**Hand-over after the customer visit**

The customer moulds and machines small parts and assembles field instruments. They want a survey drone in their catalogue for agricultural colleges and crop-survey contractors: a folding hexacopter, 695 mm between opposite motors, with electric retracting legs. Plan on 3,000 a year.

**What it must do**
- Carry 1.2 kg. Users' camera mounts clip to two 10 mm rods at 60 mm centres, and cameras hang up to 150 mm below the rods.
- Fly on the pack that users already own: 14.8 V, 6.6 Ah, 165 A steady, 54 × 125 × 44 mm, 640 g, with an XT150 plug.
- Hover for 10 minutes with the full payload, and lift at least twice its loaded weight, for gusts.
- Stay under 4 kg loaded, the limit of the class its pilots may fly.
- Raise its legs within 10 seconds, out of view of a camera looking down or ahead.
- Stand on a 15° field slope and survive a landing at three times its weight.
- Go on a van shelf standing on its legs, propellers fitted, within 1,150 × 400 × 330 mm. Folding takes no tools and leaves no loose parts.
- Show the pilot which end is the nose.

It works in dust and morning dew, not in rain. Students will break things, so spares should be few and cheap.

**What the maker can manage**
- The tooling budget covers ten moulds at most.
- Only one bench solders, so nothing may be soldered inside a half-built craft.
- Works cost should be under €700 without the pack. They would rather give up a few grams than miss that.

---

## What has to be lifted, landed and folded

I allow 2.5 kg ready to fly, so 3.7 kg with payload. That sets the load cases:

- **Hover:** 36.3 N, or 6.05 N per rotor.
- **Landing at 3 g:** 3 × 36.3 / 2 = 54 N on each leg.
- **Full thrust:** about 15.5 N at each arm tip, worked out below.

## The largest propeller that fits 695 mm

Neighbouring motors stand 347.5 mm apart. Propellers of 13 inches (330 mm) leave 17.5 mm between discs; 14 inches (356 mm) would overlap. Twelve inches fits, but needs about 8% more hover power.

- **Thrust:** at 6,420 rpm and a thrust coefficient of 0.095, 0.095 × 1.2 × 107² × 0.33⁴ = 15.5 N. Six give 93 N, 2.6 times the loaded weight.
- **Torque:** a 620 rpm/V motor gives 0.0154 N·m per ampere. Full throttle takes about 20 A, or 0.31 N·m, and speeding up 26 A, or 0.40 N·m, the motor's peak. Hover needs about 0.12 N·m against 0.25 rated.
- **Hover time:** 6.05 N over a 0.0855 m² disc takes 33 W ideally, or 66 W at 50% overall efficiency. Six draw 27 A, so 80% of the pack lasts 12 minutes.

## Main choices

| Question | Chosen | Alternative, and why it loses |
|---|---|---|
| Folding | Four arms swing 60° level, beside the two fixed arms | Folding down: a tip would reach 335 mm below an arm plane only 212 mm above ground |
| Power distribution | The hub's top plate is the circuit board | Plate and separate loom: an extra part, with joints to solder in the hub |
| Leg drive | Lead screw | Servo lever: its gears would carry every landing |
| Flat plates | 2 mm phenolic laminate | Carbon plate: stiffer, but works against the cost aim |

## Arms that fold with their wires in place

The arms are 16 × 14 mm carbon tube. Each folding arm turns on a 5 mm post, 46 mm from the hub's centre. Folded arms then lie 39.8 mm from the fixed arm. The motor mounts are 38 mm wide, which leaves 1 mm beside the cable tie. The user first turns the blades along the arms.

A moulded clip, 41 mm beyond the post, is both stop and lock. Thrust loads it with 15.5 × 301.5 / 41 = 114 N vertically, which goes through stiff cheeks to the plates. Sideways it sees 0.40 / 0.041 = 10 N from the motor and about 12 N for each g. Two sprung jaws hold against that, at an estimated 90 N still to be tested.

At the clip the tube carries 15.5 × 260.5 = 4,040 N·mm on a section modulus of 166 mm³, or 24 MPa.

The two supply wires pass the post inside the tube, 4.4 mm either side of its axis. They leave over a round lip and bow across the hub, so folding slackens them.

## Legs that lock themselves

Each strut is splayed 16.5°, which puts the skids 209 mm apart. Even with all the mass at arm height, the craft tips sideways only at atan(104/212) = 26°.

A gear motor turns an M3 × 0.5 screw. Its cross nut drives the fork of a bell crank through 75°.

- **Lifting:** at 0.015 N·m and 20% efficiency the screw pushes 38 N, which on an 11 mm lever is 0.41 N·m. The leg needs less than 0.1 N·m.
- **Time:** a 16.9 mm stroke is 34 turns, 7 s at 300 rpm.
- **Holding:** the thread's 3.4° lead angle is below its friction angle, so no brake is needed.
- **Landing:** 54 N acts 46.8 mm outboard of the pivot and loads the screw with 146 N. A brass collar on the screw's tip passes this to the case at 5.6 MPa, so the gearbox bears none. The fork's prongs see about 155 MPa, hence 7075 aluminium.

## Balancing camera and pack

The rods run through rubber grommets in eight hangers. Four hold the rods to the hub and four carry the battery tray. With 1.2 kg set 60 mm ahead of centre (72 kg·mm), the tray is hung astride the rear hub hangers, 100 mm aft: 0.70 kg with straps gives 70 kg·mm. The grommets are 9.5 mm in bore on a 10 mm rod. Their squeeze alone could let the rods slide out, and camera and pack would fall.

Each rod therefore carries two aluminium stops, 16 mm square and 7.8 mm long, pinned by an M2.5 cross screw with a locking nut. They fill the 8 mm gaps between the tray's hangers and the hub's, and so hold rods and tray both ways. With the tray aft, its front hangers take the rear gap, and the rear stops are pinned 8 mm further forward, in a second hole. At 3 g, camera, pack and tray load one stop on each rod with 28 N, at most 6 MPa where its screw bears on the rod.

## Materials and processes

| Pieces | Material | Process, and what it asks |
|---|---|---|
| Motor mount, root cap, retract halves, tee | PA6-GF30 | Injection moulding; draft, cored thick places |
| Arm clip | Acetal | Injection moulding; springs repeatedly |
| Canopy | ASA | Injection moulding; sloping facets, stands sunlight |
| Skid foot | EPDM | Compression moulding |
| Bottom plate, motor plates, tray, shelf | Phenolic laminate | Routing; rounded inside corners |
| Tube clamps, hangers, rod stops | Aluminium 6061-T6 | Milling as flat profiles |
| Leg socket, canopy posts | Aluminium 6061-T6 | Turning |
| Trunnion, hinge post | Aluminium 7075-T6 | Milling; turning |
| Propeller cap | Aluminium 6061-T6 | Stamping |
| Cross nut, collar | Brass | Turning |
| Pads | Foam | Cut from sheet |
| Top board, retract board | FR4, with heavy copper in the top board | Etched and routed |
| Tubes, propellers, motors, electronics | – | Bought |

One motor mount serves all six arms, and one clip serves open and folded positions. That keeps the count to eight moulds. The two rear mounts are moulded in orange to mark the tail.

## Wiring

The pack feeds the top board through a 150 A plug; full throttle takes 124 A, and speeding up 160 A, within the plug's 250 A burst rating. Six sockets feed a 40 A speed controller under each motor. The motor supply has no fuse, since a blown one would drop the craft. The GNSS receiver and compass sit on the canopy, 53 mm above the board's currents.

## Building and repairing

1. Close the retracts and screw them, with four of the hangers, to the bottom plate.
2. Build each arm on a jig that levels its motor plate, and feed the controller's leads through the tube.
3. Solder sockets and leads to the bare top board, lay in the arms and close the hub.
4. Fit the legs. Hold stops and tray between the hub hangers, push the rods through and pin the stops. Fit electronics and canopy, then the propellers. Connect the battery last.

The canopy pulls off by hand, and each arm unplugs. Replacing a whole folding arm means opening the hub.

## Check against the brief

| Target | Verdict |
|---|---|
| 695 mm, 14.8 V, given pack and rods | Met, but whether the pack's leads reach with the tray aft is to be tested |
| 1.2 kg payload | To be tested, with a pull along the rods under full payload and pack, tray central and aft |
| 150 mm camera height | Met in height: 183 mm from rods to ground; the room lengthwise is limited, as below |
| Twice the loaded weight | To be tested; 2.6 calculated |
| 10 min hover | To be tested; 12 calculated |
| Under 4 kg | To be tested; 3.7 kg estimated, wiring still to be weighed |
| Legs up in 10 s | Met: 7 s |
| Legs out of view, down and ahead | Met for lenses up to 120° wide, which see 60° off their axis: from the craft's centre the raised skids' ends lie 62° from straight ahead, and from the rods' height the aerials' tips lie 66° from straight down |
| 15° slope | Met: 26° |
| 3 g landing | To be tested |
| Folded size | Met: 1,025 × 335 × 292 mm |
| No tools or loose parts | Met |
| Nose recognisable | To be tested at distance |
| Dust and dew | To be tested; motors and retracts are unsealed |
| Ten moulds | Met: eight |
| No soldering in the craft | Met |
| €700 | Not costed; phenolic plates, shared mouldings and the combined top board serve it, but the sum for 3,000 a year is due before moulds are ordered |
| Few, cheap spares | Not shown: one mount and one clip serve every arm that needs them, but a spares list has yet to be drawn up and priced |

Weak spots:

- The tees clear the ground by only 2.2 mm, so a hard drop brings them down. How far skids and feet give at 3 g must be worked out, and the feet made thicker if that takes up the gap.
- With the legs down, the aerials lie under the hub from 8 mm behind centre. The battery plug hangs about 106 mm ahead, where a lens looking forward at its height sees it. A tall camera must fit between them, in 114 mm. Whether the users' cameras do is still to be asked of the customer, and the plug needs a holder out of the lens's view, which isn't in the model yet.
- The tray has only two places, central and 100 mm aft. To hang it astride the rear hub hangers, the stops must be unscrewed and the rods drawn out and refitted.
- With the tray aft, the pack's leads have 100 mm further to reach, may need an extension and must be tied clear of the camera.
- Raised, the aerials hang 78 mm below the struts, where a camera looking sideways sees them.

design.py (build123d, millimetres) builds the pieces and their assembly, and ends with product, the parts list, where each made piece names the folder of its shop programs. Its other words: bodies: what moves as one, the first standing still; joins: how the copies of a body hold; joints: a tree, each at 0 in the pose drawn; stops: copies that meet at the end of a range; loops: pins that close a linkage; couples: gears, screws, belts and cables; followers: pushed along until they touch; cables: drawn only; order: each copy with the way it comes from, and how far; show: about six seconds of the product at work; along: threaded on before the wire is fixed; limbs: a latch, tab or flap that bends as part of its piece; carries: the load of its use; yearly: how many are made in a year; spec: the ratings, loads, sizes and flows of such a product; drives: what moves each axis; tools: tool points with their payload; balances: it walks, flies, swims or balances. Part 1 of 3:

FILE: design.py
import math

from build123d import *


# Folding hexacopter with electric retracts; the nose is toward -y.

# Stock and fasteners
TUBE_D, TUBE_BORE = 16, 14  # arms and struts
ROD_D, ROD_BORE = 10, 8  # skids and payload rails
LAMINATE, BOARD_T = 2, 1.6
CORNER_R = 1.5  # routed corners
DRAFT, MOULD_PLAY = 1, 0.15
M25, M25_CLEAR, M3, M3_CLEAR, M4, M4_CLEAR = 2.5, 2.7, 3, 3.2, 4, 4.3
PILOT = 2  # for thread-forming screws of 2.5
CAP_HEADS = {2: (3.8, 1.5), 2.5: (4.5, 2), 4: (7, 3)}  # ISO 4762: head diameter, key
BUTTON_D, BUTTON_H, BUTTON_KEY = 5.7, 1.65, 2  # ISO 7380 M3
NUT_AF, NUT_H, NUT_CROWN = 5, 2, (4.7, 4, 0.75)  # ISO 10511 M2.5
TIE_W, TIE_T, TIE_HEAD = 2.5, 0.8, (4.5, 4.5, 3)
PLUG_GRIP = 0.04

# Legs, measured down the strut from the pivot
SPLAY = 16.5
RETRACT = 75  # up to level under the side arm
PIVOT_X, LEG_OFFSET = 57.5, 4.5  # the strut's axis passes inboard of the pivot
TANG_END, TANG_W, TANG_KNEES, TRUNNION_T, TANG_TAP = 20, 10, (9, 6.2), 8, 9
SOCKET_TOP = 15
SOCKET_FLOOR, SOCKET_END, SOCKET_SLOT, SOCKET_BORE, SPIGOT_D = 3, 45, TANG_W + 0.1, 7.5, TUBE_BORE - 0.2
STRUT_TOP, STRUT_L, STRUT_PIN = TANG_END + SOCKET_FLOOR, 150, 37
SOCKET_PROFILE = [(TUBE_D / 2, -SOCKET_TOP), (TUBE_D / 2, -STRUT_TOP), (SPIGOT_D / 2, -STRUT_TOP), (SPIGOT_D / 2, 0.8 - SOCKET_END), (SPIGOT_D / 2 - 0.8, -SOCKET_END)]
TEE_SEAT, TEE_H, TEE_D, TEE_SLEEVE, TEE_L = 7, 25, 19.6, 13.6, 40
TEE_COLLAR_D, TEE_COLLAR_H, TEE_LUG, TEE_LUG_W, TEE_SLIT, TEE_SLIT_H = 21, 6.5, 12, 12, 1.2, 13
TEE_POCKET, TEE_POCKET_X = (2.2, 6, 2.2), 5.5  # coring
LEG_L = STRUT_TOP + STRUT_L + TEE_SEAT
SKID_L, FOOT_D, FOOT_GRIP, FOOT_END, FOOT_GROOVE = 240, 18, 15, 5, 9
AERIAL_AT, AERIAL_IN, AERIAL_OUT, AERIAL_W, AERIAL_T = 140, 86, 17, 16, 3
AERIAL_HEAD, AERIAL_TAB = (32, 7, 18), (6, 2, 25)
AERIAL_RING, AERIAL_BEAD, AERIAL_BEADS, AERIAL_RIB, AERIAL_RIB_PITCH = 17.8, 0.5, 5, (14, 1.5, 1.2), 7
LEG_TIES = (27, AERIAL_AT - 10.5, AERIAL_AT + 10.5)  # the first relieves the aerial's lead
PIVOT_Z = FOOT_D / 2 + LEG_L * math.cos(math.radians(SPLAY)) + LEG_OFFSET * math.sin(math.radians(SPLAY))

# Retract, from its pivot: x outward, y up
CASE_IN, CASE_OUT, CASE_TAIL, CASE_LOW, CASE_STEP, CASE_TOP = -18, 13.6, 41, -4.5, 5.5, 16.5
CASE_HALF, CASE_WALL, CASE_DRAFT = 8, 1.4, 0.6
EAR_T, EAR_OUT, EAR_FROM, EAR_TO, RETRACT_BOLT_X = 2.4, 14.5, -12, 32, 50
CASE_SCREWS, CASE_BOSS, CASE_PILOT, CASE_CLEAR = [(-14.9, -1.4), (38, 8.6)], 5.4, 1.6, 2.2
CASE_SPIGOT, CASE_SPIGOT_L, SPIGOT_PLAY, LEAD_IN = 3.4, 1.5, 0.15, 0.3
LEAD_HOLE, LEAD_HOLE_D = (36.8, 13.2), 2.6
SCREW_RISE, SCREW_PITCH, SCREW_TIP = 11, 0.5, -17.5  # M3 lead screw
GEAR_MOTOR, GEARBOX_L, MOTOR_RIBS, MOTOR_FLOAT = (21, 8, 10), 9, (18, 30), 0.3
COLLAR_D, COLLAR_L, COLLAR_AT, COLLAR_PLAY, COLLAR_EDGE = 7, 2.2, -14.65, 0.1, 0.2  # thrust collar
PIN_D, PIN_L, PIN_BOSS, PIN_EYE, PIVOT_BORE = 4, 14, 7.4, 3.2, 4.03
CROSS_NUT_D, CROSS_NUT_L, JOURNAL_D, JOURNAL_L = 5, 8.4, 3, 2.1
FORK_L, FORK_ROOT, FORK_SLOT, FORK_GAP, FORK_GAP_FROM, FORK_LEAN = 15, 10.5, 5.08, 4, 6, RETRACT / 2
FORK_HALF, FORK_HEEL, FORK_WINDOW, FORK_ROOM = [(5, 12), (3.5, FORK_L)], (-5, -1.5), 18, 12.3
NUT_OUT, NUT_IN = (SCREW_RISE * math.tan(math.radians(FORK_LEAN - a)) for a in (0, RETRACT))
NUT_STROKE = NUT_OUT - NUT_IN

# Hub; outlines are given for one quarter or one half
GAP = 22  # between the plates
PLATE_Z = PIVOT_Z + CASE_TOP
ARM_Z = PLATE_Z + LAMINATE + GAP / 2
BOARD_Z = ARM_Z + GAP / 2
DECK_Z = BOARD_Z + BOARD_T
BOARD_QUARTER = [(90, 24), (86, 26), (66, 58), (68.5, 66), (65, 72), (22, 97), (15, 94), (13, 90)]
PLATE_QUARTER = [(90, 24), (86, 26), (66, 58), (68.5, 66), (65, 72), (22, 97), (14, 90)]
SIDE_WINDOW = [(63, 20), (67, 29), (62, 32), (55, 45), (53, 52), (44, 52), (36, 37), (39, 31)]
END_WINDOW = [(8, 54), (15, 68), (13, 73), (7, 71)]
PLATE_EYE = 16  # lightening hole, radius
SPARE_HOLES = [(68, 11)]
CLAMP_XS, CLAMP_BOLT, CLAMP_W, CLAMP_T, CLAMP_SPLIT = (33, 85), 11, 28, 6, 0.4

# Arms
REACH = 347.5
ARM_ANGLES = [0, 60, 120, 180, 240, 300]
FOLDS = {2: -60, 3: 60, 5: -60, 6: 60}  # arm number: its swing toward the side arm
HINGE_R, HINGE_D, HINGE_HOLE = 46, 5, 5.2
SIDE_ROOT, FOLD_ROOT, TUBE_END = 26, 39, 312.5
ROOT_CAP_D, ROOT_CAP_IN, ROOT_CAP_OUT, ROOT_BOSS, ROOT_PLAY, WIRE_WAY, BELL_MOUTH = 20, 9, 11, 9, 0.2, 13.5, 1.8
CLIP_R, STOW_X, CLIP_W, CLIP_SCREWS = 87, 73, 12, (11.5, 19.5)
CLIP_BACK, CLIP_SHOULDER, CLIP_NOTCH, CLIP_THROAT, CLIP_PRELOAD = 23, 8, 9, 14.8, 0.04
CLIP_SEAT = TUBE_D / 2 - CLIP_PRELOAD
CLIP_CREST = (CLIP_PRELOAD - math.sqrt(CLIP_SEAT ** 2 - (CLIP_THROAT / 2) ** 2), CLIP_THROAT / 2)
CLIP_HALF = [(CLIP_BACK, GAP / 2), (CLIP_SHOULDER, GAP / 2), (3, 10.3), (-2, 10.3), (-9, 9.7), (-9, 9.3), CLIP_CREST]
CLIP_POCKETS, CLIP_POCKET_D, CLIP_WEB = [(7.4, 7.6), (15.5, 7.6)], 3.4, 2.4  # coring
CHEEK_FROM, CHEEK_ROOT, CHEEK_TO, CHEEK_GAP, CHEEK_T = -2, 4.6, 10.2, 0.8, 1.2
JAW_ROOT, JAW_SWING = (3, 8), 6

# Motor mount, from the motor's axis on the arm's centre line
SLEEVE_IN, SLEEVE_OUT, SLEEVE_HALF, SLEEVE_FLAT, SLEEVE_KNEE, SLEEVE_BEVEL = -63.5, -27, 10.5, 5.5, 5, 2
SLEEVE_CROWN, SLIT_L, SLIT_W = -33, 24, 1.2
WIRE_WELL, WELL_TOP = [(-33.5, 6.2), (-29.5, 6.2)], 5.5
FRAME_HALF = [(-37, 15.5), (-35, 17.5), (-29, 17.5), (-18, 19), (14, 19), (22.5, 16.5), (31, 10), (34, 5)]
FRAME_ROOM = [(-30, 9.5), (-27, 15.5), (-18, 16.8), (13.5, 16.8), (22.5, 14), (29.5, 8.6), (32, 4.4)]
FRAME_LOW, FRAME_TOP = -4.5, 2
FLOOR_FROM, FLOOR_TO, FLOOR_LOW, FLOOR_TOP, FLOOR_VENTS, FLOOR_VENT = -22, 19, -2.5, -0.7, (-12, -1, 10), (6, 20)
NOSE_TOP, NOSE_ROOF, NOSE_SLOT, NOSE_SLOT_AT = 7.8, 1.6, (4.5, 1.4), 26.3
NOSE_CROWN = [(22.7, 12.5), (29, 7.7), (31, 4.3)]
NOSE_CEILING = [(22.5, 11), (28, 6.8), (29.8, 3.7)]
PINCH, FORK_SCREW, NOSE_SCREW, BOSS_D, BOSS_LOW, PINCH_SEAT = (-56, 11), (-33, 14), (18, 13.8), 6.2, -7, 3.5
MOTOR_PLATE_HALF = [(-26.5, 10.9), (-37, 10.9), (-37, 15.5), (-35, 17.5), (-29, 17.5), (-18, 19), (14, 19), (22.2, 16.6), (22.2, 8), (17, 5)]
MOTOR_PLATE_EYE = 9
MOTOR_PLATE_WINDOW = [(-23.5, 7), (-17.5, 10)]
YOKE_POCKET, YOKE_POCKET_AT = (4, 2), (-33.3, 10.3)  # coring
ESC, ESC_AT = (42, 21, 8), -3
MOTOR_PLUG, MOTOR_PLUG_DEPTH, MOTOR_PLUG_DROP = (13, 5, 9), 6, 4.8  # MR30
TIE_AT, LAMP, LAMP_AT = -14.5, (11, 8, 4.5), -52  # the lamp with its adhesive back; the blades pass 4.5 above it

# Outrunner, from its base; M3 at 19 and 25, propeller seat with a 4 pilot and M3 at 12
MOTOR_D, MOTOR_H, MOTOR_FOOT, MOTOR_LUG = 40, 21, 4, 6
MOTOR_HOLES = [(9.5, 0), (0, 12.5), (-9.5, 0), (0, -12.5)]
MOTOR_HUB, MOTOR_TOWER, MOTOR_TOWER_H, BEARING_ZS = 18, 12, 14.5, (1.6, 10.5)
SHAFT_D, BEARING_D, BEARING_W = 4, 9, 4  # 684 bearings
CIRCLIP = (3.2, 7, 0.6)  # groove, outside, thickness
STATOR_D, STATOR_YOKE, STATOR_Z, STATOR_H, TEETH, POLES = 35, 19, 6.3, 6, 18, 24
TOOTH_W, SHOE_T, SLOT_W, COIL, COIL_AT, MAGNET = 1.8, 0.8, 1.4, (6, 3.4, 9), 13.3, (1.4, 3.6, 7)
RING_Z, RING_H, RING_T = 5, 8, 1
BELL_HUB, BELL_LAND = 15.2, MOTOR_TOWER_H + 0.05  # the land stands on the upper bearing's inner ring
BELL_PROFILE = [(2, BELL_LAND), (2.7, BELL_LAND), (2.7, BELL_HUB), (8.5, BELL_HUB), (8.5, 17.6), (18.6, 14), (18.6, 13), (20, 13), (20, 14.8), (8.5, 19.4), (8.5, MOTOR_H), (2, MOTOR_H)]
BELL_WINDOW, SPOKES = [(9.2, 3.2), (16.4, 7.4), (18, 2.6)], 6
PROP_BOLTS, PROP_HUB, PROP_HUB_H, PROP_CAP_D, PROP_CAP_T = 12, 19, 3, 18, 1.52
# Blade of 13 x 5.5 inch: radius, chord, angle, thickness, height of the chord's middle
BLADE = [(5, 14, 0, 2.4, 1.4), (13, 15, 4, 2.5, 1.4), (24, 20, 16, 2.6, 1), (38, 28, 21, 2.5, 0.3), (56, 31, 19, 2.3, 0.3), (80, 29, 15.5, 2, 0.8),
         (108, 24.5, 11.6, 1.7, 1.5), (134, 19, 9.4, 1.5, 2.2), (152, 14.5, 8.3, 1.3, 2.8), (161, 10.5, 7.9, 1.2, 3.1), (165, 6, 7.7, 1.1, 3.2)]
AEROFOIL = [(0.03, 0.5), (0.12, 0.85), (0.3, 1), (0.55, 0.88), (0.8, 0.6), (1, 0)]  # share of the chord, share of the thickness
CAMBER, TRAILING_EDGE = 0.03, 0.5
PROP_ANGLES = [15, -20, 20, -11, 47, 49]

# Canopy, from the arm plane; each facet of the right half is a plane through three corners
CANOPY_WALL, CANOPY_TOP, CANOPY_ROOM, CANOPY_BLEND = 1.5, 61.5, 240, 3
CANOPY_FACETS = {
    "crown": [(0, 0, CANOPY_TOP), (20, 0, CANOPY_TOP), (0, 20, CANOPY_TOP)],
    "forehead": [(0, -37, CANOPY_TOP), (18, -37, CANOPY_TOP), (0, -100, 23.5)],
    "nose": [(0, -100, 23.5), (14, -100, 23.5), (0, -106, 8)],
    "cheek": [(14, -100, 23.5), (37, -73, 40), (52, -87, 11)],
    "brow": [(18, -37, CANOPY_TOP), (61, 8, 54), (37, -73, 40)],
    "skirt": [(52, -87, 11), (91, -37, 16), (49, -78, 26)],
    "flank": [(61, 8, 54), (91, -37, 16), (92, 61, 19)],
    "wing": [(31, -9, CANOPY_TOP), (61, 8, 54), (31, 92, 60)],
    "haunch": [(32, 92, 60), (92, 61, 19), (36, 100, 19)],
    "tail": [(0, 100, 19), (30, 100, 19), (0, 93, CANOPY_TOP)],
}
FRONT_SEAT, REAR_SEAT = 26, 39
FRONT_RECESS = [[(0, 0, FRONT_SEAT), (20, 0, FRONT_SEAT), (0, 20, FRONT_SEAT)], [(47, -80, FRONT_SEAT), (47, -58, FRONT_SEAT), (39, -45, 47)],
                [(47, -58, FRONT_SEAT), (60, -42, FRONT_SEAT), (39, -45, 47)], [(60, -42, FRONT_SEAT), (79, -40, FRONT_SEAT), (55, -26, 46)]]
REAR_RECESS = [[(0, 0, REAR_SEAT), (20, 0, REAR_SEAT), (0, 20, REAR_SEAT)], [(0, 25, CANOPY_TOP), (20, 25, CANOPY_TOP), (0, 68, REAR_SEAT)],
               [(23, 25, CANOPY_TOP), (32, 92, 60), (13, 97, REAR_SEAT)], [(-23, 25, CANOPY_TOP), (-32, 92, 60), (-13, 97, REAR_SEAT)]]
CANOPY_RIM = [(-120, 8), (-104, 8), (-78, 13.2), (-37, 16), (61, 19), (120, 19)]  # y, z
FRONT_POST, REAR_POST = (55, -60), (0, 80)
VENTS, VENT_L, VENT_W, VENT_ANGLE = [(76, 22), (76.5, 28), (77, 34)], 15, 2.4, -22
POST_D, POST_NECK, POST_BULB, POST_TIP, POST_TAP = 6.35, 3, 3.8, 4.5, 5.5
POST_GROMMET = (3, 5, 8, CANOPY_WALL, 1.5)  # bore, hole, flange, panel, flange thickness
PUCK_D, PUCK_FOOT, PUCK_PAD, PUCK_LOW, PUCK_HIGH = 56, 40, 4, 6, 8
PUCK_BOOT, PUCK_BOOT_L = 4.5, 8

# Payload rails, 10 at 60 centres, and the battery
# To balance a full payload, the tray is hung astride the rear hub hangers, 100 aft, and the payload is set 60 ahead of the centre.
RAIL_X, RAIL_L = 30, 330
HANGER_H, HANGER_T, HANGER_D, HANGER_HOLE, HANGER_FOOT, HANGER_BOLT, HANGER_TAP = 11.5, 5, 17, 13, (22, 5), 8.3, 5
RAIL_GROMMET = (ROD_D - 0.5, HANGER_HOLE, 17, HANGER_T, 1.5)
STOP_SIDE, STOP_L, STOP_PLAY, STOP_YS = 16, 7.8, 0.1, (54, 46)  # between the hangers; with the tray aft, the rear stops move to the second hole
HUB_HANGER_Y, TRAY_HANGER_Y = 62, 46
RAIL_Z = PLATE_Z - HANGER_H
TRAY_Z = RAIL_Z - HANGER_H - LAMINATE
TRAY_QUARTER = [(38, 14), (63, 26), (63, 50), (56, 57), (20, 57), (14, 52)]
TRAY_WINDOW = [(44, 27), (57, 32), (57, 47), (53, 51), (44, 51)]
BATTERY, BATTERY_R, BATTERY_END, BATTERY_PAD = (54, 125, 44), 5, (32, 32, 0.5), (34, 96, 5)
STRAP_Y, STRAP_W, STRAP_T, STRAP_SLOT = 26, 20, 1.5, (24, 4)
BATTERY_Z = TRAY_Z - BATTERY_PAD[2] - BATTERY[2] / 2
MAIN_PLUG, MAIN_PLUG_NOSE, MAIN_POLES, MAIN_PLUG_AT = (21, 10, 18), (17, 7.5, 9), 11, (-7, -118, 135)  # two XT150 housings, dovetailed
GRIP_GROOVE, GRIP_GROOVES = (12, 0.8, 1), (9, 11.5, 14)
MAIN_WIRE, MAIN_TIE_Y = 6, -82
TIE_SPAN = 2 * MAIN_WIRE + 0.2
BALANCE_PLUG, BALANCE_PLUG_AT = (16, 5, 8), (1, -122, 103)  # JST XH, five poles
PAYLOAD_PLUG, PAYLOAD_PLUG_AT = (8, 5, 18), (-39, -82, 157)
TRIGGER_PLUG, TRIGGER_PLUG_AT = (8, 3, 16), (-30, -72, 164)

# Avionics: width, length and height, and the place on the top board
SHELF_QUARTER = [(25, 12), (22, 18), (22, 30), (28, 35), (28, 43), (25, 46), (14, 46), (10, 42)]
SHELF_RISE, STANDOFF_STUD = 6, 6
CONTROLLER, CONTROLLER_PAD = (40, 56, 15), (36, 50, 3)
SIGNAL_PLUG, PLUG_DEPTH = (2.5, 13, 7.6), 6  # three pins at 2.54
FRONT_SOCKETS, REAR_SOCKETS = (-15, -9, -3, 3, 9, 15), (-15, -10, -6, -2, 2, 6, 10, 15)
RECEIVER, RECEIVER_AT = (22, 34, 11), (-54, 0)
RADIO, RADIO_AT = (22, 32, 9), (54, 0)
WHIP_D, WHIP_L, WHIP_BASE, WHIP_Y = 3, 80, 14, 83
POWER_MODULE, POWER_MODULE_AT = (26, 14, 8), (-47, 68)
BUZZER_D, BUZZER_H, BUZZER_AT = 14, 7, (-32, -64)
SWITCH, SWITCH_AT, SWITCH_BUTTON = (13, 12, 14), (14, -79), (11, 7, 9)
GEAR_BOARD, GEAR_BOARD_AT, GEAR_BOARD_HOLES, GEAR_BOARD_RISE = (42, 32), (40, 62), 34, 10
GEAR_PADS = [(-9, -12), (11, -12), (3, -12), (-16, 12.5)]  # the controller's lead, the right and the left motor, the supply
GEAR_SUPPLY_POLES = 2.5  # JST XH, which enters none of the board's PH sockets
ARM_SOCKET, ARM_SOCKET_NOSE, ARM_PLUG_H, ARM_POLES, ARM_PIN, PAD_HOLE = (10.2, 5.2, 4), (8.6, 3.8, 5.5), 10.5, 5, (1.6, 3), 1.8  # XT30
SIDE_SOCKET_AT, FOLD_SOCKET_AT = (-23, 62), (39, 21)
MAIN_PAD, MAIN_PAD_HOLE = (11.5, 0), 4.8
MODULE_PADS, GEAR_SUPPLY_PADS = ([(s * 11, 82), (s * 11, 77)] for s in (-1, 1))
PAYLOAD_PADS, SMALL_PAD_HOLE = [(-20, -80), (-20, -75)], 1
SHELF_Z = DECK_Z + SHELF_RISE
CONTROLLER_Z = SHELF_Z + LAMINATE + CONTROLLER_PAD[2]
PLUG_Y, PLUG_Z = CONTROLLER[1] / 2 + SIGNAL_PLUG[1] - PLUG_DEPTH, CONTROLLER_Z + CONTROLLER[2] / 2
GEAR_TOP = DECK_Z + GEAR_BOARD_RISE + BOARD_T

ON_FLOOR = (Align.CENTER, Align.CENTER, Align.MIN)
HANGING = (Align.CENTER, Align.CENTER, Align.MAX)


# Outlines and patterns

def about_x(half):
    """A closed outline from its half above the x axis."""
    return [(x, -y) for x, y in half] + half[::-1]


def about_y(half):
    """A closed outline from its half to the right of the y axis."""
    return half + [(-x, y) for x, y in half[::-1]]


def all_round(quarter):
    return about_y([(x, -y) for x, y in quarter[::-1]] + quarter)


def four(x, y):
    return [(x, y), (-x, y), (-x, -y), (x, -y)]


def plan(places):
    return [(p.position.X, p.position.Y) for p in places]


def outline(points, radius=0):
    """A face through the points, with rounded corners."""
    turning = sum(a[0] * b[1] - b[0] * a[1] for a, b in zip(points, points[1:] + points[:1]))
    with BuildSketch(mode=Mode.PRIVATE) as face:
        Polygon(*(points if turning > 0 else points[::-1]), align=None)
        if radius:
            fillet(face.vertices(), radius)
    return face.sketch


def hub_windows():
    sides = [[(sx * x, sy * y) for x, y in SIDE_WINDOW] for sx, sy in four(1, 1)]
    return sides + [[(x, sy * y) for x, y in about_y(END_WINDOW)] for sy in (1, -1)]


# Places

FLIP = Rot(180, 0, 0)
ARMS = [Pos(0, 0, ARM_Z) * Rot(0, 0, a) for a in ARM_ANGLES]
SIDE_ARMS = [ARMS[0], ARMS[3]]
HINGES = [ARMS[n - 1] * Pos(HINGE_R, 0, 0) for n in FOLDS]
HINGE_Y = HINGES[0].position.Y
CLIPS = [ARMS[n - 1] * Pos(CLIP_R, 0, 0) * Rot(0, 0, 180 * (swing > 0)) for n, swing in FOLDS.items()]
CLIPS += [Pos(x, y, ARM_Z) * Rot(0, 0, 180 * (y > 0)) for x, y in four(STOW_X, HINGE_Y)]
CLIP_HOLES = plan([p * Pos(0, y, 0) for p in CLIPS for y in CLIP_SCREWS])
CLAMPS = [p * Pos(x, 0, 0) * Plane.YZ.location for p in SIDE_ARMS for x in CLAMP_XS]
INNER_CLAMP_HOLES, OUTER_CLAMP_HOLES = (four(x, CLAMP_BOLT) for x in CLAMP_XS)
RETRACT_HOLES = four(RETRACT_BOLT_X, CLAMP_BOLT)
EAR_HOLES = [RETRACT_BOLT_X - PIVOT_X, CLAMP_XS[1] - PIVOT_X]
MOUNTS = [p * Pos(REACH, 0, 0) for p in ARMS]
MOTORS = [p * Pos(0, 0, FRAME_TOP + LAMINATE) for p in MOUNTS]
ROTORS = [Pos(p.position) * Rot(0, 0, a) for p, a in zip(MOTORS, PROP_ANGLES)]
SIDES = [Rot(0, 0, a) * Pos(PIVOT_X, 0, PIVOT_Z) for a in (0, 180)]
RETRACTS = [p * Rot(90, 0, 0) for p in SIDES]
LEGS = [Pos(s * PIVOT_X, 0, PIVOT_Z) * Rot(0, -s * SPLAY, 0) * Pos(-s * LEG_OFFSET, 0) for s in (1, -1)]
TANG = Rot(0, 0, SPLAY + FORK_LEAN) * Pos(-LEG_OFFSET, 0)
HANGERS = [Pos(x, y, RAIL_Z) * Rot(90, 0, 0) for x, y in four(RAIL_X, HUB_HANGER_Y)]
HANGERS += [Pos(x, y, RAIL_Z) * Rot(-90, 0, 0) for x, y in four(RAIL_X, TRAY_HANGER_Y)]
RAIL_STOPS = [Pos(s * RAIL_X, y, RAIL_Z) * Rot(0, s * 90, 0) for s in (1, -1) for y in (STOP_YS[0], -STOP_YS[0])]  # z points outward
HUB_HANGER_HOLES, TRAY_HANGER_HOLES = (four(RAIL_X - HANGER_BOLT, y) + four(RAIL_X + HANGER_BOLT, y) for y in (HUB_HANGER_Y, TRAY_HANGER_Y))
POSTS = [(*FRONT_POST, FRONT_SEAT), (-FRONT_POST[0], FRONT_POST[1], FRONT_SEAT), (*REAR_POST, REAR_SEAT)]
GEAR_BOARD_POSTS = [(GEAR_BOARD_AT[0] + s * GEAR_BOARD_HOLES / 2, GEAR_BOARD_AT[1]) for s in (1, -1)]
FOLD_SIDES = {n: (math.copysign(1, x), math.copysign(1, y)) for n, (x, y) in zip(FOLDS, plan(HINGES))}
# A folding arm's socket lies across the hub, so that its lead has a long free bow which slackens as the arm folds.
ARM_SOCKETS = [Pos(-FOLD_SIDES[n][0] * FOLD_SOCKET_AT[0], FOLD_SIDES[n][1] * FOLD_SOCKET_AT[1], DECK_Z) * Rot(0, 0, 90 * FOLD_SIDES[n][1]) if n in FOLDS
               else Rot(0, 0, a) * Pos(*SIDE_SOCKET_AT, DECK_Z) * Rot(0, 0, 90) for n, a in enumerate(ARM_ANGLES, 1)]
ARM_PADS = [plan([p * Pos(s * ARM_POLES / 2, 0) for s in (1, -1)]) for p in ARM_SOCKETS]
MAIN_TIE_HOLES, WHIP_TIE_HOLES = ([(s * (TIE_SPAN + TIE_T) / 2, y) for s in (1, -1)] for y in (MAIN_TIE_Y, WHIP_Y))
MAIN_PADS = [(s * MAIN_PAD[0], MAIN_PAD[1]) for s in (-1, 1)]
BOARD_HOLES = CLIP_HOLES + INNER_CLAMP_HOLES + OUTER_CLAMP_HOLES + plan(HINGES) + [p[:2] for p in POSTS] + GEAR_BOARD_POSTS + MAIN_TIE_HOLES + [h for p in SPARE_HOLES for h in four(*p)]
MAIN_PLUG_PLACE = Pos(MAIN_PLUG_AT) * Rot(0, 6, 0) * Rot(0, 0, 65)
BALANCE_PLUG_PLACE = Pos(BALANCE_PLUG_AT) * Rot(0, 25, 0)
PAYLOAD_PLUG_PLACE = Pos(PAYLOAD_PLUG_AT) * Rot(0, -75, 0)
TRIGGER_PLUG_PLACE = Pos(TRIGGER_PLUG_AT) * Rot(0, -55, 0)


# Hub

def make_power_board():
    with BuildPart() as board:
        with BuildSketch():
            add(outline(all_round(BOARD_QUARTER), CORNER_R))
            for window in hub_windows():
                add(outline(window, CORNER_R), mode=Mode.SUBTRACT)
            for holes, d in ((BOARD_HOLES, M25_CLEAR), (sum(ARM_PADS, []), PAD_HOLE), (MAIN_PADS, MAIN_PAD_HOLE), (MODULE_PADS + PAYLOAD_PADS + GEAR_SUPPLY_PADS, SMALL_PAD_HOLE)):
                with Locations(*holes):
                    Circle(d / 2, mode=Mode.SUBTRACT)
        extrude(amount=BOARD_T)
    return board.part


def make_bottom_plate():
    with BuildPart() as plate:
        with BuildSketch():
            add(outline(all_round(PLATE_QUARTER), CORNER_R))
            for window in hub_windows():
                add(outline(window, CORNER_R), mode=Mode.SUBTRACT)
            Circle(PLATE_EYE, mode=Mode.SUBTRACT)
            with Locations(*CLIP_HOLES, *INNER_CLAMP_HOLES, *OUTER_CLAMP_HOLES, *RETRACT_HOLES, *HUB_HANGER_HOLES, *WHIP_TIE_HOLES, *plan(HINGES)):
                Circle(M25_CLEAR / 2, mode=Mode.SUBTRACT)
        extrude(amount=LAMINATE)
    return plate.part


def clamp_half(hole):
    """The tube lies along z."""
    with BuildPart() as clamp:
        with BuildSketch() as saddle:
            with Locations((0, GAP / 2)):
                Rectangle(CLAMP_W, (GAP - CLAMP_SPLIT) / 2, align=(Align.CENTER, Align.MAX))
            Circle(TUBE_D / 2, mode=Mode.SUBTRACT)
            chamfer(saddle.vertices().group_by(Axis.Y)[0], 0.4)
        extrude(amount=CLAMP_T / 2, both=True)
        with GridLocations(2 * CLAMP_BOLT, 0, 2, 1):
            Cylinder(hole / 2, GAP, rotation=(90, 0, 0), mode=Mode.SUBTRACT)
    return clamp.part


def make_upper_clamp():
    return clamp_half(M25)


def make_lower_clamp():
    return clamp_half(M25_CLEAR)


def tube(d, bore, length, hole=0, hole_at=0):
    """A length of tube along x, with a cross hole along z."""
    with BuildPart() as piece:
        with BuildSketch(Plane.YZ):
            Circle(d / 2)
            Circle(bore / 2, mode=Mode.SUBTRACT)
        extrude(amount=length)
        if hole:
            with Locations((hole_at, 0)):
                Cylinder(hole / 2, 2 * d, mode=Mode.SUBTRACT)
    return piece.part


def make_side_tube():
    return tube(TUBE_D, TUBE_BORE, TUBE_END - SIDE_ROOT)


def make_folding_tube():
    return tube(TUBE_D, TUBE_BORE, TUBE_END - FOLD_ROOT, HINGE_HOLE, HINGE_R - FOLD_ROOT)


def root_seat():
    """The drafted seat into which the tube is glued."""
    with BuildPart(mode=Mode.PRIVATE) as seat:
        with BuildSketch(Plane.YZ.offset(FOLD_ROOT - HINGE_R)):
            Circle((TUBE_D + MOULD_PLAY) / 2)
        extrude(amount=ROOT_CAP_D, taper=-CASE_DRAFT)
    return seat.part


def make_root_cap():
    with BuildPart() as cap:
        with BuildSketch(Plane.YZ.offset(-ROOT_CAP_IN)):
            Circle(ROOT_CAP_D / 2)
        extrude(amount=ROOT_CAP_IN + ROOT_CAP_OUT)
        chamfer(cap.edges().filter_by(GeomType.CIRCLE), 0.6)
        with BuildSketch():
            Circle(ROOT_BOSS / 2)
        extrude(amount=(GAP - ROOT_PLAY) / 2, both=True, taper=DRAFT)  # thrust faces
        add(root_seat(), mode=Mode.SUBTRACT)
        Cylinder(WIRE_WAY / 2, 2 * ROOT_CAP_D, rotation=(0, 90, 0), mode=Mode.SUBTRACT)
        Cylinder(HINGE_HOLE / 2, GAP, mode=Mode.SUBTRACT)
        chamfer(cap.edges().group_by(Axis.X)[-1].sort_by(SortBy.LENGTH)[0], 0.4)
        fillet(cap.edges().group_by(Axis.X)[0].sort_by(SortBy.LENGTH)[0], BELL_MOUTH)  # the wires leave over a round lip
    return cap.part


def make_hinge_post():
    with BuildPart() as post:
        Cylinder(HINGE_D / 2, GAP)
        chamfer(post.edges().filter_by(GeomType.CIRCLE), 0.3)
        with Locations(Pos(0, 0, GAP / 2), FLIP * Pos(0, 0, GAP / 2)):
            Hole(M25 / 2, POST_TAP)
    return post.part


def clip_mouth():
    """The tube's way between the clip's cheeks."""
    with BuildPart(mode=Mode.PRIVATE) as mouth:
        with BuildSketch(Plane.YZ):
            with Locations((-TUBE_D / 2, 0)):
                SlotCenterToCenter(TUBE_D, TUBE_D + MOULD_PLAY)
        extrude(amount=CLIP_W, both=True)
    return mouth.part


def make_arm_clip():
    """Two sprung jaws press on the tube and close 0.6 a side behind it, each with one crest. Beside them, cheeks that lie on the plates take the rotor's thrust."""
    inner = CLIP_W / 2 + CHEEK_GAP
    with BuildPart() as clip:
        with Locations((0, CHEEK_FROM)):
            Box(2 * (inner + CHEEK_T), CHEEK_TO - CHEEK_FROM, GAP, align=(Align.CENTER, Align.MIN, Align.CENTER))
            Box(2 * inner, 2 * (CHEEK_ROOT - CHEEK_FROM), GAP, mode=Mode.SUBTRACT)
        add(clip_mouth(), mode=Mode.SUBTRACT)
        with BuildSketch(Plane.YZ):
            add(outline(about_x(CLIP_HALF)))
            with Locations((CLIP_PRELOAD, 0)):
                Circle(CLIP_SEAT, mode=Mode.SUBTRACT)
            with Locations((CLIP_BACK, 0)):
                SlotOverall(2 * CLIP_NOTCH, CLIP_NOTCH, mode=Mode.SUBTRACT)
        extrude(amount=CLIP_W / 2, both=True)
        for side in (1, -1):
            with BuildSketch(Plane.YZ.offset(side * CLIP_WEB / 2)):
                with Locations(*about_x(CLIP_POCKETS)):
                    Circle(CLIP_POCKET_D / 2)
            extrude(amount=side * CLIP_W, mode=Mode.SUBTRACT)
        with Locations(*[(0, y) for y in CLIP_SCREWS]):
            Cylinder(PILOT / 2, GAP, mode=Mode.SUBTRACT)
    return clip.part


# Arm tips

def sleeve():
    """The faceted clamp round the tube."""
    lean = SLEEVE_KNEE * math.tan(math.radians(1.5 * DRAFT))
    knee = (SLEEVE_IN + lean, SLEEVE_OUT - lean, SLEEVE_HALF - lean)
    crown = (SLEEVE_IN + SLEEVE_BEVEL, SLEEVE_CROWN, SLEEVE_FLAT)
    levels = [(-SLEEVE_HALF, *crown), (-SLEEVE_KNEE, *knee), (0, SLEEVE_IN, SLEEVE_OUT, SLEEVE_HALF), (SLEEVE_KNEE, *knee), (SLEEVE_HALF, *crown)]
    with BuildPart(mode=Mode.PRIVATE) as clamp:
        for z, x0, x1, y in levels:
            with BuildSketch(Plane.XY.offset(z)):
                add(outline(about_x([(x0, y), (x1, y)])))
        loft(ruled=True)
    return clamp.part


def sleeve_room():
    """The tube's seat with its lead-in and stop, and the slit that the pinch screws draw shut."""
    r, seat = (TUBE_D + MOULD_PLAY) / 2, TUBE_END - REACH
    with BuildPart(mode=Mode.PRIVATE) as room:
        with BuildSketch():
            add(outline([(SLEEVE_IN, 0), (SLEEVE_IN, r + 0.5), (SLEEVE_IN + 2, r), (seat, r), (seat, WIRE_WAY / 2), (WIRE_WELL[0][0] + 2, WIRE_WAY / 2), (WIRE_WELL[0][0] + 2, 0)]))
        revolve(axis=Axis.X)
        with Locations((SLEEVE_IN, 0)):
            Box(SLIT_L, 2 * TUBE_D, SLIT_W, align=(Align.MIN, Align.CENTER, Align.CENTER))
    return room.part


def wire_well():
    """Open below, it lets the arm's wires out of the tube to the speed controller."""
    with BuildPart(mode=Mode.PRIVATE) as well:
        with BuildSketch(Plane.XY.offset(WELL_TOP)):
            add(outline(about_x(WIRE_WELL)))
        extrude(amount=-WELL_TOP - SLEEVE_HALF, taper=-DRAFT)
        extrude(outline(about_x([WIRE_WELL[0], (SLEEVE_OUT + 1, WIRE_WELL[0][1])])), amount=-SLEEVE_HALF, taper=-DRAFT)
    return well.part


def pair(x, y):
    return [(x, y), (x, -y)]


def nose_room():
    """The hollow under the nose, where the phase wires turn."""
    with BuildPart(mode=Mode.PRIVATE) as room:
        for z, half in ((0, FRAME_ROOM[-3:]), (NOSE_TOP - NOSE_ROOF, NOSE_CEILING)):
            with BuildSketch(Plane.XY.offset(z)):
                add(outline(about_x(half)))
        loft(ruled=True)
    return room.part


def make_motor_mount():
    with BuildPart() as mount:
        for height in (FRAME_TOP, FRAME_LOW):
            extrude(outline(about_x(FRAME_HALF)), amount=height, taper=DRAFT * (height < 0))
        for z, half in ((FRAME_TOP, FRAME_HALF[-3:]), (NOSE_TOP, NOSE_CROWN)):
            with BuildSketch(Plane.XY.offset(z)):
                add(outline(about_x(half)))
        loft(ruled=True)
        extrude(outline(about_x(FRAME_ROOM)), amount=FRAME_LOW, taper=-DRAFT, mode=Mode.SUBTRACT)
        extrude(outline(about_x(FRAME_ROOM[:-2])), amount=FRAME_TOP, mode=Mode.SUBTRACT)
        add(nose_room(), mode=Mode.SUBTRACT)
        with BuildSketch(Plane.XY.offset(NOSE_TOP)):
            with Locations((NOSE_SLOT_AT, 0)):
                SlotOverall(*NOSE_SLOT)
        extrude(amount=-NOSE_ROOF, mode=Mode.SUBTRACT)
        with BuildSketch(Plane.XY.offset(FLOOR_LOW)):  # vented floor for the speed controller
            with Locations(((FLOOR_FROM + FLOOR_TO) / 2, 0)):
                Rectangle(FLOOR_TO - FLOOR_FROM, 2 * FRAME_ROOM[2][1] + 0.6)
            with Locations(*[(x, 0) for x in FLOOR_VENTS]):
                RectangleRounded(*FLOOR_VENT, CORNER_R, mode=Mode.SUBTRACT)
        extrude(amount=FLOOR_TOP - FLOOR_LOW)
        add(sleeve())
        for spots, top, low in ((pair(*PINCH), PINCH_SEAT, BOSS_LOW), (pair(*NOSE_SCREW), FRAME_TOP, FRAME_LOW)):
            for height in (top, low):
                with BuildSketch():
                    with Locations(*spots):
                        Circle(BOSS_D / 2)
                extrude(amount=height, taper=DRAFT)
        with BuildSketch(Plane.XY.offset(PINCH_SEAT)):  # room for the pinch screws' heads
            with Locations(*pair(*PINCH)):
                Circle(CAP_HEADS[M25][0] / 2 + 0.25)
        extrude(amount=SLEEVE_HALF, taper=-DRAFT, mode=Mode.SUBTRACT)
        add([sleeve_room(), wire_well()], mode=Mode.SUBTRACT)
        with Locations(*pair(*PINCH), *pair(*FORK_SCREW), *pair(*NOSE_SCREW)):
            Hole(PILOT / 2)
        with Locations(*pair(*PINCH)):
            Cylinder(M25_CLEAR / 2, SLEEVE_HALF, align=ON_FLOOR, mode=Mode.SUBTRACT)
        with BuildSketch():
            with Locations(*pair(*YOKE_POCKET_AT)):
                SlotOverall(*YOKE_POCKET)
        extrude(amount=-SLEEVE_HALF, taper=-DRAFT, mode=Mode.SUBTRACT)
    return mount.part


def make_motor_plate():
    with BuildPart() as plate:
        with BuildSketch():
            add(outline(about_x(MOTOR_PLATE_HALF), CORNER_R))
            Circle(MOTOR_PLATE_EYE / 2, mode=Mode.SUBTRACT)
            add(outline(about_x(MOTOR_PLATE_WINDOW), CORNER_R), mode=Mode.SUBTRACT)
            with Locations(*MOTOR_HOLES):
                Circle(M3_CLEAR / 2, mode=Mode.SUBTRACT)
            with Locations(*pair(*FORK_SCREW), *pair(*NOSE_SCREW)):
                Circle(M25_CLEAR / 2, mode=Mode.SUBTRACT)
        extrude(amount=LAMINATE)
    return plate.part


def make_motor_base():
    with BuildPart() as base:
        with BuildSketch():
            Circle(MOTOR_HUB / 2)
            SlotCenterToCenter(2 * MOTOR_HOLES[0][0], MOTOR_LUG)
            SlotCenterToCenter(2 * MOTOR_HOLES[1][1], MOTOR_LUG, rotation=90)
            with Locations(*MOTOR_HOLES):
                Circle(M3 / 2, mode=Mode.SUBTRACT)
        extrude(amount=MOTOR_FOOT)
        Cylinder(MOTOR_TOWER / 2, MOTOR_TOWER_H, align=ON_FLOOR)
        Cylinder(BEARING_D / 2 - 0.7, MOTOR_TOWER_H, align=ON_FLOOR, mode=Mode.SUBTRACT)
        Cylinder(BEARING_D / 2, BEARING_ZS[0] + BEARING_W, align=ON_FLOOR, mode=Mode.SUBTRACT)
        with Locations((0, 0, BEARING_ZS[1])):
            Cylinder(BEARING_D / 2, BEARING_W, align=ON_FLOOR, mode=Mode.SUBTRACT)
    return base.part


def make_motor_stator():
    with BuildPart() as stator:
        with BuildSketch(Plane.XY.offset(STATOR_Z)):
            Circle(STATOR_D / 2)
            Circle(STATOR_D / 2 - SHOE_T, mode=Mode.SUBTRACT)
            with PolarLocations(STATOR_D / 2, TEETH, 180 / TEETH):
                Rectangle(4 * SHOE_T, SLOT_W, mode=Mode.SUBTRACT)
            with PolarLocations((STATOR_D + STATOR_YOKE) / 4 - SHOE_T / 2, TEETH):
                Rectangle((STATOR_D - STATOR_YOKE) / 2, TOOTH_W)
            Circle(STATOR_YOKE / 2)
            Circle(MOTOR_TOWER / 2, mode=Mode.SUBTRACT)
        extrude(amount=STATOR_H)
    return stator.part


def make_motor_winding():
    with BuildPart() as winding:
        with Locations((0, 0, STATOR_Z + STATOR_H / 2)):
            with PolarLocations(COIL_AT, TEETH):
                Box(*COIL)
                Box(COIL[0], TOOTH_W, STATOR_H, mode=Mode.SUBTRACT)
        with BuildSketch(Plane.XY.offset(STATOR_Z - 0.3)):  # links from coil to coil
            Circle(COIL_AT - COIL[0] / 2 + 0.5)
            Circle(STATOR_YOKE / 2, mode=Mode.SUBTRACT)
        extrude(amount=-1)
    return winding.part


def make_motor_bearing():
    with BuildPart() as bearing:
        Cylinder(BEARING_D / 2, BEARING_W, align=ON_FLOOR)
        Hole(SHAFT_D / 2 + 0.02)
    return bearing.part


def make_motor_magnet_ring():
    with BuildPart() as ring:
        with BuildSketch(Plane.XY.offset(RING_Z)):
            Circle(MOTOR_D / 2)
            Circle(MOTOR_D / 2 - RING_T, mode=Mode.SUBTRACT)
        extrude(amount=RING_H)
        with Locations((0, 0, STATOR_Z + STATOR_H / 2)):
            with PolarLocations(STATOR_D / 2 + 0.3 + MAGNET[0] / 2, POLES):
                Box(*MAGNET)
    return ring.part


def make_motor_bell():
    with BuildPart() as bell:
        with BuildSketch(Plane.XZ):
            add(outline(BELL_PROFILE))
        revolve()
        with BuildSketch():
            with PolarLocations(0, SPOKES):
                add(outline(about_x(BELL_WINDOW), 1))
        extrude(amount=MOTOR_H, mode=Mode.SUBTRACT)
        with GridLocations(PROP_BOLTS, 0, 2, 1):
            Cylinder(M3 / 2, MOTOR_H, align=ON_FLOOR, mode=Mode.SUBTRACT)
    return bell.part


def make_motor_shaft():
    with BuildPart() as shaft:
        Cylinder(SHAFT_D / 2, MOTOR_H + PROP_HUB_H + PROP_CAP_T, align=ON_FLOOR)
        chamfer(shaft.edges().filter_by(GeomType.CIRCLE), 0.3)
        with BuildSketch(Plane.XY.offset(BEARING_ZS[0] - 0.1)):
            Circle(SHAFT_D)
            Circle(CIRCLIP[0] / 2, mode=Mode.SUBTRACT)
        extrude(amount=-CIRCLIP[2], mode=Mode.SUBTRACT)
    return shaft.part


def make_motor_circlip():
    groove, outside, thick = CIRCLIP
    with BuildPart() as clip:
        with BuildSketch(Plane.XY.offset(BEARING_ZS[0] - 0.1)):
            Circle(outside / 2)
            Circle(groove / 2, mode=Mode.SUBTRACT)
            Rectangle(outside, 0.85 * groove, align=(Align.MIN, Align.CENTER), mode=Mode.SUBTRACT)
        extrude(amount=-thick)
    return clip.part


def blade_point(row, share, lift, hand):
    """A point of a blade's section: a share of the chord behind the leading edge, lifted off the camber line."""
    radius, chord, angle, _, height = row
    along = chord * (0.5 - share)
    up = lift + 4 * CAMBER * chord * share * (1 - share) * min(angle / 8, 1)
    c, s = math.cos(math.radians(angle)), math.sin(math.radians(angle))
    return (hand * (along * c - up * s), height + along * s + up * c)


def propeller(hand):
    """Hand 1 turns anticlockwise seen from above, -1 clockwise."""
    with BuildPart() as prop:
        for row in BLADE:
            upper, lower = ([blade_point(row, u, side * max(t * row[3], TRAILING_EDGE * (u > 0.5)) / 2, hand) for u, t in AEROFOIL] for side in (1, -1))
            with BuildSketch(Plane.YZ.offset(row[0])):
                with BuildLine():
                    Spline(*upper[::-1], blade_point(row, 0, 0, hand), *lower)
                    Line(lower[-1], upper[-1])
                make_face()
        add(loft().rotate(Axis.Z, 180))
        Cylinder(PROP_HUB / 2, PROP_HUB_H, align=ON_FLOOR, rotation=(0, 0, 90))
        Hole(SHAFT_D / 2 + 0.05)
        with GridLocations(PROP_BOLTS, 0, 2, 1):
            Hole(M3_CLEAR / 2)
    return prop.part


def make_propeller_ccw():
    return propeller(1)


def make_propeller_cw():
    return propeller(-1)


def make_propeller_cap():
    with BuildPart() as cap:
        Cylinder(PROP_CAP_D / 2, PROP_CAP_T, align=ON_FLOOR)
        Hole(M4_CLEAR / 2)
        with GridLocations(PROP_BOLTS, 0, 2, 1):
            Hole(M3_CLEAR / 2)
    return cap.part


def module(size, radius=1.5):
    """A cased or sleeved electronic unit."""
    with BuildPart() as unit:
        Box(*size, align=ON_FLOOR)
        fillet(unit.edges().filter_by(Axis.Z), radius)
        chamfer(unit.edges().group_by(Axis.Z)[-1], radius / 3)
    return unit.part


PHASE_SOCKET = Plane.YZ.offset(ESC[0] / 2 - MOTOR_PLUG_DEPTH).location * Pos(0, -MOTOR_PLUG_DROP)


def make_motor_plug(grip=PLUG_GRIP):
    """Along z from the floor of its socket."""
    with BuildPart() as plug:
        extrude(keyed(MOTOR_PLUG, grip), amount=MOTOR_PLUG[2])
        chamfer(plug.edges().group_by(Axis.Z)[0], LEAD_IN)
    return plug.part


def make_speed_controller():
    plug = make_motor_plug(0)
    with BuildPart() as unit:
        Box(*ESC, align=HANGING)
        chamfer(unit.edges().filter_by(Axis.Y), 2)
        with Locations(PHASE_SOCKET):
            add(plug, mode=Mode.SUBTRACT)
    return unit.part


def make_mount_tie():
    half = FRAME_HALF[3][1]
    bundle = about_y([(ESC[1] / 2, FLOOR_LOW - ESC[2]), (half, FRAME_LOW), (half, FRAME_TOP + LAMINATE)])
    with BuildPart() as tie:
        with BuildSketch(Plane.YZ):
            add(outline(bundle))
            offset(amount=TIE_T)
        extrude(amount=TIE_W / 2, both=True)
        with Locations(Pos(0, (bundle[0][0] + half) / 2 + 1, (bundle[0][1] + FRAME_LOW) / 2 - 1) * Rot(40, 0, 0)):
            Box(*TIE_HEAD)
        with BuildSketch(Plane.YZ):
            add(outline(bundle))
        extrude(amount=TIE_W, both=True, mode=Mode.SUBTRACT)
    return tie.part


# Retracts and legs

def case_outline(inset, top):
    return [(CASE_IN + inset, CASE_LOW + inset), (CASE_OUT - inset, CASE_LOW + inset), (CASE_OUT - inset, CASE_STEP + inset),
            (CASE_TAIL - inset, CASE_STEP + inset), (CASE_TAIL - inset, top), (CASE_IN + inset, top)]


def trunnion_mouth():
    """The tang's way out below, and the window in which the fork's tips pass under the bottom plate."""
    with BuildPart(mode=Mode.PRIVATE) as mouth:
        with BuildSketch():
            with Locations((-TANG_W / 2 - 1.8, CASE_STEP - 1)):
                Rectangle(TANG_W + CASE_OUT, TANG_W, align=(Align.MIN, Align.MAX))
            with Locations((0, CASE_TOP + 1)):
                Rectangle(FORK_WINDOW, 2 * CASE_WALL, align=(Align.CENTER, Align.MAX))
        extrude(amount=TRUNNION_T / 2 + 0.5, taper=CASE_DRAFT)
    return mouth.part


def case_half(screw_hole):
    """Open toward z = 0, with the motor's cradle, the nut's guide, the thrust collar's pocket and the pivot's boss inside."""
    floor = Plane.XY.offset(CASE_HALF - CASE_WALL)
    depth = CASE_HALF - CASE_WALL
    with BuildPart() as case:
        extrude(outline(case_outline(0, CASE_TOP + 1)), amount=CASE_HALF, taper=CASE_DRAFT)
        lean = CLAMP_BOLT * math.tan(math.radians(CASE_DRAFT))
        with BuildSketch():
            with Locations((EAR_FROM, CASE_TOP - EAR_T - lean)):
                Rectangle(EAR_TO - EAR_FROM, 2 * EAR_T, align=Align.MIN)
        extrude(amount=EAR_OUT, taper=CASE_DRAFT)
        split(bisect_by=Plane.XZ.offset(-CASE_TOP))
        extrude(outline(case_outline(CASE_WALL, CASE_TOP - CASE_WALL)), amount=depth, taper=CASE_DRAFT, mode=Mode.SUBTRACT)
        with BuildSketch(floor):  # screw bosses, the thrust block, and the bulkhead and rib between which the motor floats
            with Locations(*CASE_SCREWS):
                Circle(CASE_BOSS / 2)
            with Locations((-FORK_ROOM, SCREW_RISE)):
                Rectangle(-FORK_ROOM - CASE_IN - CASE_WALL / 2, COLLAR_D + 2 * CASE_WALL, align=(Align.MAX, Align.CENTER))
            with Locations((FORK_ROOM, SCREW_RISE)):
                Rectangle(CASE_OUT - MOTOR_FLOAT - FORK_ROOM, GEAR_MOTOR[1] + CASE_WALL, align=(Align.MIN, Align.CENTER))
            with Locations((CASE_OUT + GEAR_MOTOR[0] + MOTOR_FLOAT, CASE_SCREWS[1][1])):
                Rectangle(CASE_BOSS / 2, 1.2, align=(Align.MIN, Align.CENTER))
        extrude(amount=-depth, taper=CASE_DRAFT)
        with BuildSketch():
            with Locations((COLLAR_AT, SCREW_RISE)):
                Rectangle(COLLAR_L + 2 * COLLAR_PLAY, COLLAR_D + 0.6)
        extrude(amount=depth - CASE_WALL, taper=CASE_DRAFT, mode=Mode.SUBTRACT)
        with BuildSketch(floor):
            with Locations(*[(x, SCREW_RISE) for x in MOTOR_RIBS]):
                Rectangle(1, GEAR_MOTOR[1] + CASE_WALL)
        extrude(amount=GEAR_MOTOR[2] / 2 - depth)
        with BuildSketch(floor):
            with Locations(((NUT_OUT + NUT_IN) / 2, SCREW_RISE)):
                SlotOverall(NUT_STROKE + JOURNAL_D + 2.4, JOURNAL_D + 3)
                SlotOverall(NUT_STROKE + JOURNAL_D, JOURNAL_D + 0.2, mode=Mode.SUBTRACT)
        extrude(amount=CROSS_NUT_L / 2 + 0.15 - depth)
        chamfer(case.faces(Select.LAST).sort_by(Axis.Z)[0].inner_wires()[0].edges(), LEAD_IN)
        add(trunnion_mouth(), mode=Mode.SUBTRACT)
        with BuildSketch(floor):
            Circle(PIN_BOSS / 2)
        extrude(amount=TRUNNION_T / 2 + MOULD_PLAY - depth)
        Cylinder(PIN_D / 2 + 0.05, PIN_L + 0.2, mode=Mode.SUBTRACT)
        with Locations(Pos(0, 0, TRUNNION_T / 2 + MOULD_PLAY) * FLIP):
            CounterSinkHole(PIN_EYE / 2, PIN_D / 2 + LEAD_IN, counter_sink_angle=90)
        with Locations(*CASE_SCREWS):
            Hole(screw_hole / 2)
        with Locations(LEAD_HOLE):
            Hole(LEAD_HOLE_D / 2)
        with BuildSketch(Plane.YZ.offset(CASE_IN)):
            with Locations((SCREW_RISE, 0)):
                Circle(M3_CLEAR / 2)
        extrude(amount=CASE_OUT - CASE_IN + 1, mode=Mode.SUBTRACT)
        with Locations(*[Pos(x, CASE_TOP, CLAMP_BOLT) * Rot(-90, 0, 0) for x in EAR_HOLES]):
            Hole(M25_CLEAR / 2, 2 * EAR_T)
    return case.part

def make_retract_case():
    """A spigot on each screw boss locates the cover."""
    half = case_half(CASE_PILOT)
    with BuildPart() as case:
        add(half)
        with Locations(*CASE_SCREWS):
            Cylinder(CASE_SPIGOT / 2, CASE_SPIGOT_L, align=HANGING)
            chamfer(case.edges().group_by(Axis.Z)[0], LEAD_IN)
            Hole(CASE_PILOT / 2)
    return case.part


def make_retract_cover():
    half = case_half(CASE_CLEAR)
    with BuildPart() as cover:
        add(half)
        with Locations(*CASE_SCREWS):
            Cylinder((CASE_SPIGOT + SPIGOT_PLAY) / 2, CASE_SPIGOT_L + LEAD_IN, align=ON_FLOOR, mode=Mode.SUBTRACT)
        mirror(about=Plane.XY, mode=Mode.REPLACE)
    return cover.part


def make_trunnion():
    """Bell crank: the fork points along y, the tang down the strut."""
    half = TANG_W / 2
    tang = plan([TANG * Pos(x, -y) for x, y in ((-half, TANG_KNEES[0]), (-half, TANG_END), (half, TANG_END), (half, TANG_KNEES[1]))])
    with BuildPart() as trunnion:
        with BuildSketch() as crank:
            add(outline([*about_y(FORK_HALF), FORK_HEEL, *tang]))
            fillet([crank.vertices().sort_by_distance((*corner, 0))[0] for corner in (FORK_HEEL, tang[-1])], 3)
            with Locations((0, FORK_ROOT + FORK_L / 2)):
                SlotCenterToCenter(FORK_L, FORK_SLOT, rotation=90, mode=Mode.SUBTRACT)
            chamfer(crank.vertices().group_by(Axis.Y)[-1].sort_by(Axis.X)[1:3], LEAD_IN)
        extrude(amount=TRUNNION_T / 2, both=True)
        with Locations(Pos(0, 0, TRUNNION_T / 2), FLIP * Pos(0, 0, TRUNNION_T / 2)):
            CounterSinkHole(PIVOT_BORE / 2, PIN_D / 2 + LEAD_IN, TRUNNION_T, 90)
        with Locations((0, FORK_GAP_FROM)):
            Box(2 * TANG_W, FORK_L, FORK_GAP, align=(Align.CENTER, Align.MIN, Align.CENTER), mode=Mode.SUBTRACT)  # way for the lead screw
        with Locations(TANG * Pos(0, -TANG_END) * Rot(90, 0, 0)):
            Hole(M4 / 2, TANG_TAP)
    return trunnion.part


def make_cross_nut():
    with BuildPart() as nut:
        Cylinder(JOURNAL_D / 2, CROSS_NUT_L + 2 * JOURNAL_L)
        chamfer(nut.edges().filter_by(GeomType.CIRCLE), 0.3)
        Cylinder(CROSS_NUT_D / 2, CROSS_NUT_L)
        Cylinder(M3 / 2, 2 * CROSS_NUT_D, rotation=(0, 90, 0), mode=Mode.SUBTRACT)
    return nut.part


def make_gear_motor():
    """Along x from the gearbox's front."""
    length, flats, wide = GEAR_MOTOR
    with BuildPart() as motor:
        with BuildSketch(Plane.YZ):
            Circle(wide / 2)
            Rectangle(flats, wide, mode=Mode.INTERSECT)
        extrude(amount=length)
        with BuildSketch(Plane.YZ):
            RectangleRounded(flats, wide, 0.5)
            Circle(M3 / 2 + 0.03, mode=Mode.SUBTRACT)
        extrude(amount=GEARBOX_L)
        Cylinder(M3 / 2 + 0.03, GEARBOX_L, rotation=(0, 90, 0), mode=Mode.SUBTRACT)
    return motor.part


def make_lead_screw():
    with BuildPart() as screw:
        with BuildSketch(Plane.YZ.offset(SCREW_TIP - CASE_OUT)):
            Circle(M3 / 2)
        extrude(amount=CASE_OUT - SCREW_TIP + GEARBOX_L / 2 - 0.1)
        chamfer(screw.edges().filter_by(GeomType.CIRCLE), 0.2)
    return screw.part


def make_thrust_collar():
    """Screwed on the lead screw's tip with high-strength retainer, it runs in a pocket of both case halves and takes the screw's thrust either way."""
    with BuildPart() as collar:
        Cylinder(COLLAR_D / 2, COLLAR_L)
        chamfer(collar.edges().filter_by(GeomType.CIRCLE), COLLAR_EDGE)
        Hole(M3 / 2)
    return collar.part


def make_pivot_pin():
    with BuildPart() as pin:
        Cylinder(PIN_D / 2, PIN_L, align=ON_FLOOR)
        chamfer(pin.edges().filter_by(GeomType.CIRCLE), 0.3)
    return pin.part


def make_leg_socket():
    """The collar's slot keys it to the tang; the spigot fills the strut under the cross screw."""
    with BuildPart() as socket:
        with BuildSketch(Plane.XZ):
            add(outline([(M4_CLEAR / 2, -SOCKET_TOP), *SOCKET_PROFILE, (SOCKET_BORE / 2, -SOCKET_END), (SOCKET_BORE / 2, -STRUT_TOP), (M4_CLEAR / 2, -STRUT_TOP)]))
        revolve()
        with Locations((0, 0, -TANG_END)):
            Box(SOCKET_SLOT, 2 * TUBE_D, TANG_END, align=ON_FLOOR, mode=Mode.SUBTRACT)
        with Locations((0, 0, -STRUT_PIN)):
            Cylinder(M25_CLEAR / 2, TUBE_D, rotation=(90, 0, 0), mode=Mode.SUBTRACT)
    return socket.part


def make_strut():
    return tube(TUBE_D, TUBE_BORE, STRUT_L, M25_CLEAR, STRUT_PIN - STRUT_TOP)


def make_skid():
    return tube(ROD_D, ROD_BORE, SKID_L)


def make_tee():
    collar = TEE_H - TEE_COLLAR_H / 2
    with BuildPart() as tee:
        with BuildSketch(Plane.YZ):
            add(outline([(0, 0), (TEE_SLEEVE / 2 - 0.5, 0), (TEE_D / 2, TEE_SEAT - 1.5), (TEE_D / 2, TEE_H - TEE_COLLAR_H - 1),
                         (TEE_COLLAR_D / 2, TEE_H - TEE_COLLAR_H), (TEE_COLLAR_D / 2, TEE_H), (0, TEE_H)]))
        revolve()
        Cylinder(TEE_SLEEVE / 2, TEE_L, rotation=(90, 0, 0))
        with BuildSketch(Plane.YZ):  # pinch lug
            with Locations((TEE_LUG - 2, collar)):
                SlotCenterToCenter(4, TEE_COLLAR_H - 0.5)
        extrude(amount=TEE_LUG_W / 2, both=True, taper=DRAFT)
        with Locations((0, 0, TEE_H)):
            CounterSinkHole((TUBE_D + MOULD_PLAY) / 2, TUBE_D / 2 + 0.5, TEE_H - TEE_SEAT, 90)
            Box(TEE_SLIT, TEE_D, TEE_SLIT_H, align=(Align.CENTER, Align.MIN, Align.MAX), mode=Mode.SUBTRACT)
        with Locations(*[(s * TEE_POCKET_X, 0, TEE_SEAT) for s in (1, -1)]):
            Box(*TEE_POCKET, align=HANGING, mode=Mode.SUBTRACT)
        Cylinder((ROD_D + MOULD_PLAY) / 2, TEE_L, rotation=(90, 0, 0), mode=Mode.SUBTRACT)
        for side, d in ((1, M25_CLEAR), (-1, PILOT)):
            with BuildSketch(Plane.YZ):
                with Locations((TEE_LUG, collar)):
                    Circle(d / 2)
            extrude(amount=side * TEE_LUG_W, mode=Mode.SUBTRACT)
    return tee.part


def make_skid_foot():
    """Along z from the end of the skid."""
    with BuildPart() as foot:
        with Locations((0, 0, FOOT_END)):
            Cylinder(FOOT_D / 2, FOOT_GRIP + FOOT_END, align=HANGING)
        fillet(foot.edges().sort_by(Axis.Z)[-1], FOOT_END)
        chamfer(foot.edges().sort_by(Axis.Z)[0], 1)
        with Locations((0, 0, -FOOT_GROOVE)):
            Torus(FOOT_D / 2 + 0.4, 1, mode=Mode.SUBTRACT)
        Cylinder(ROD_D / 2 - 0.3, FOOT_GRIP, align=HANGING, mode=Mode.SUBTRACT)
    return foot.part
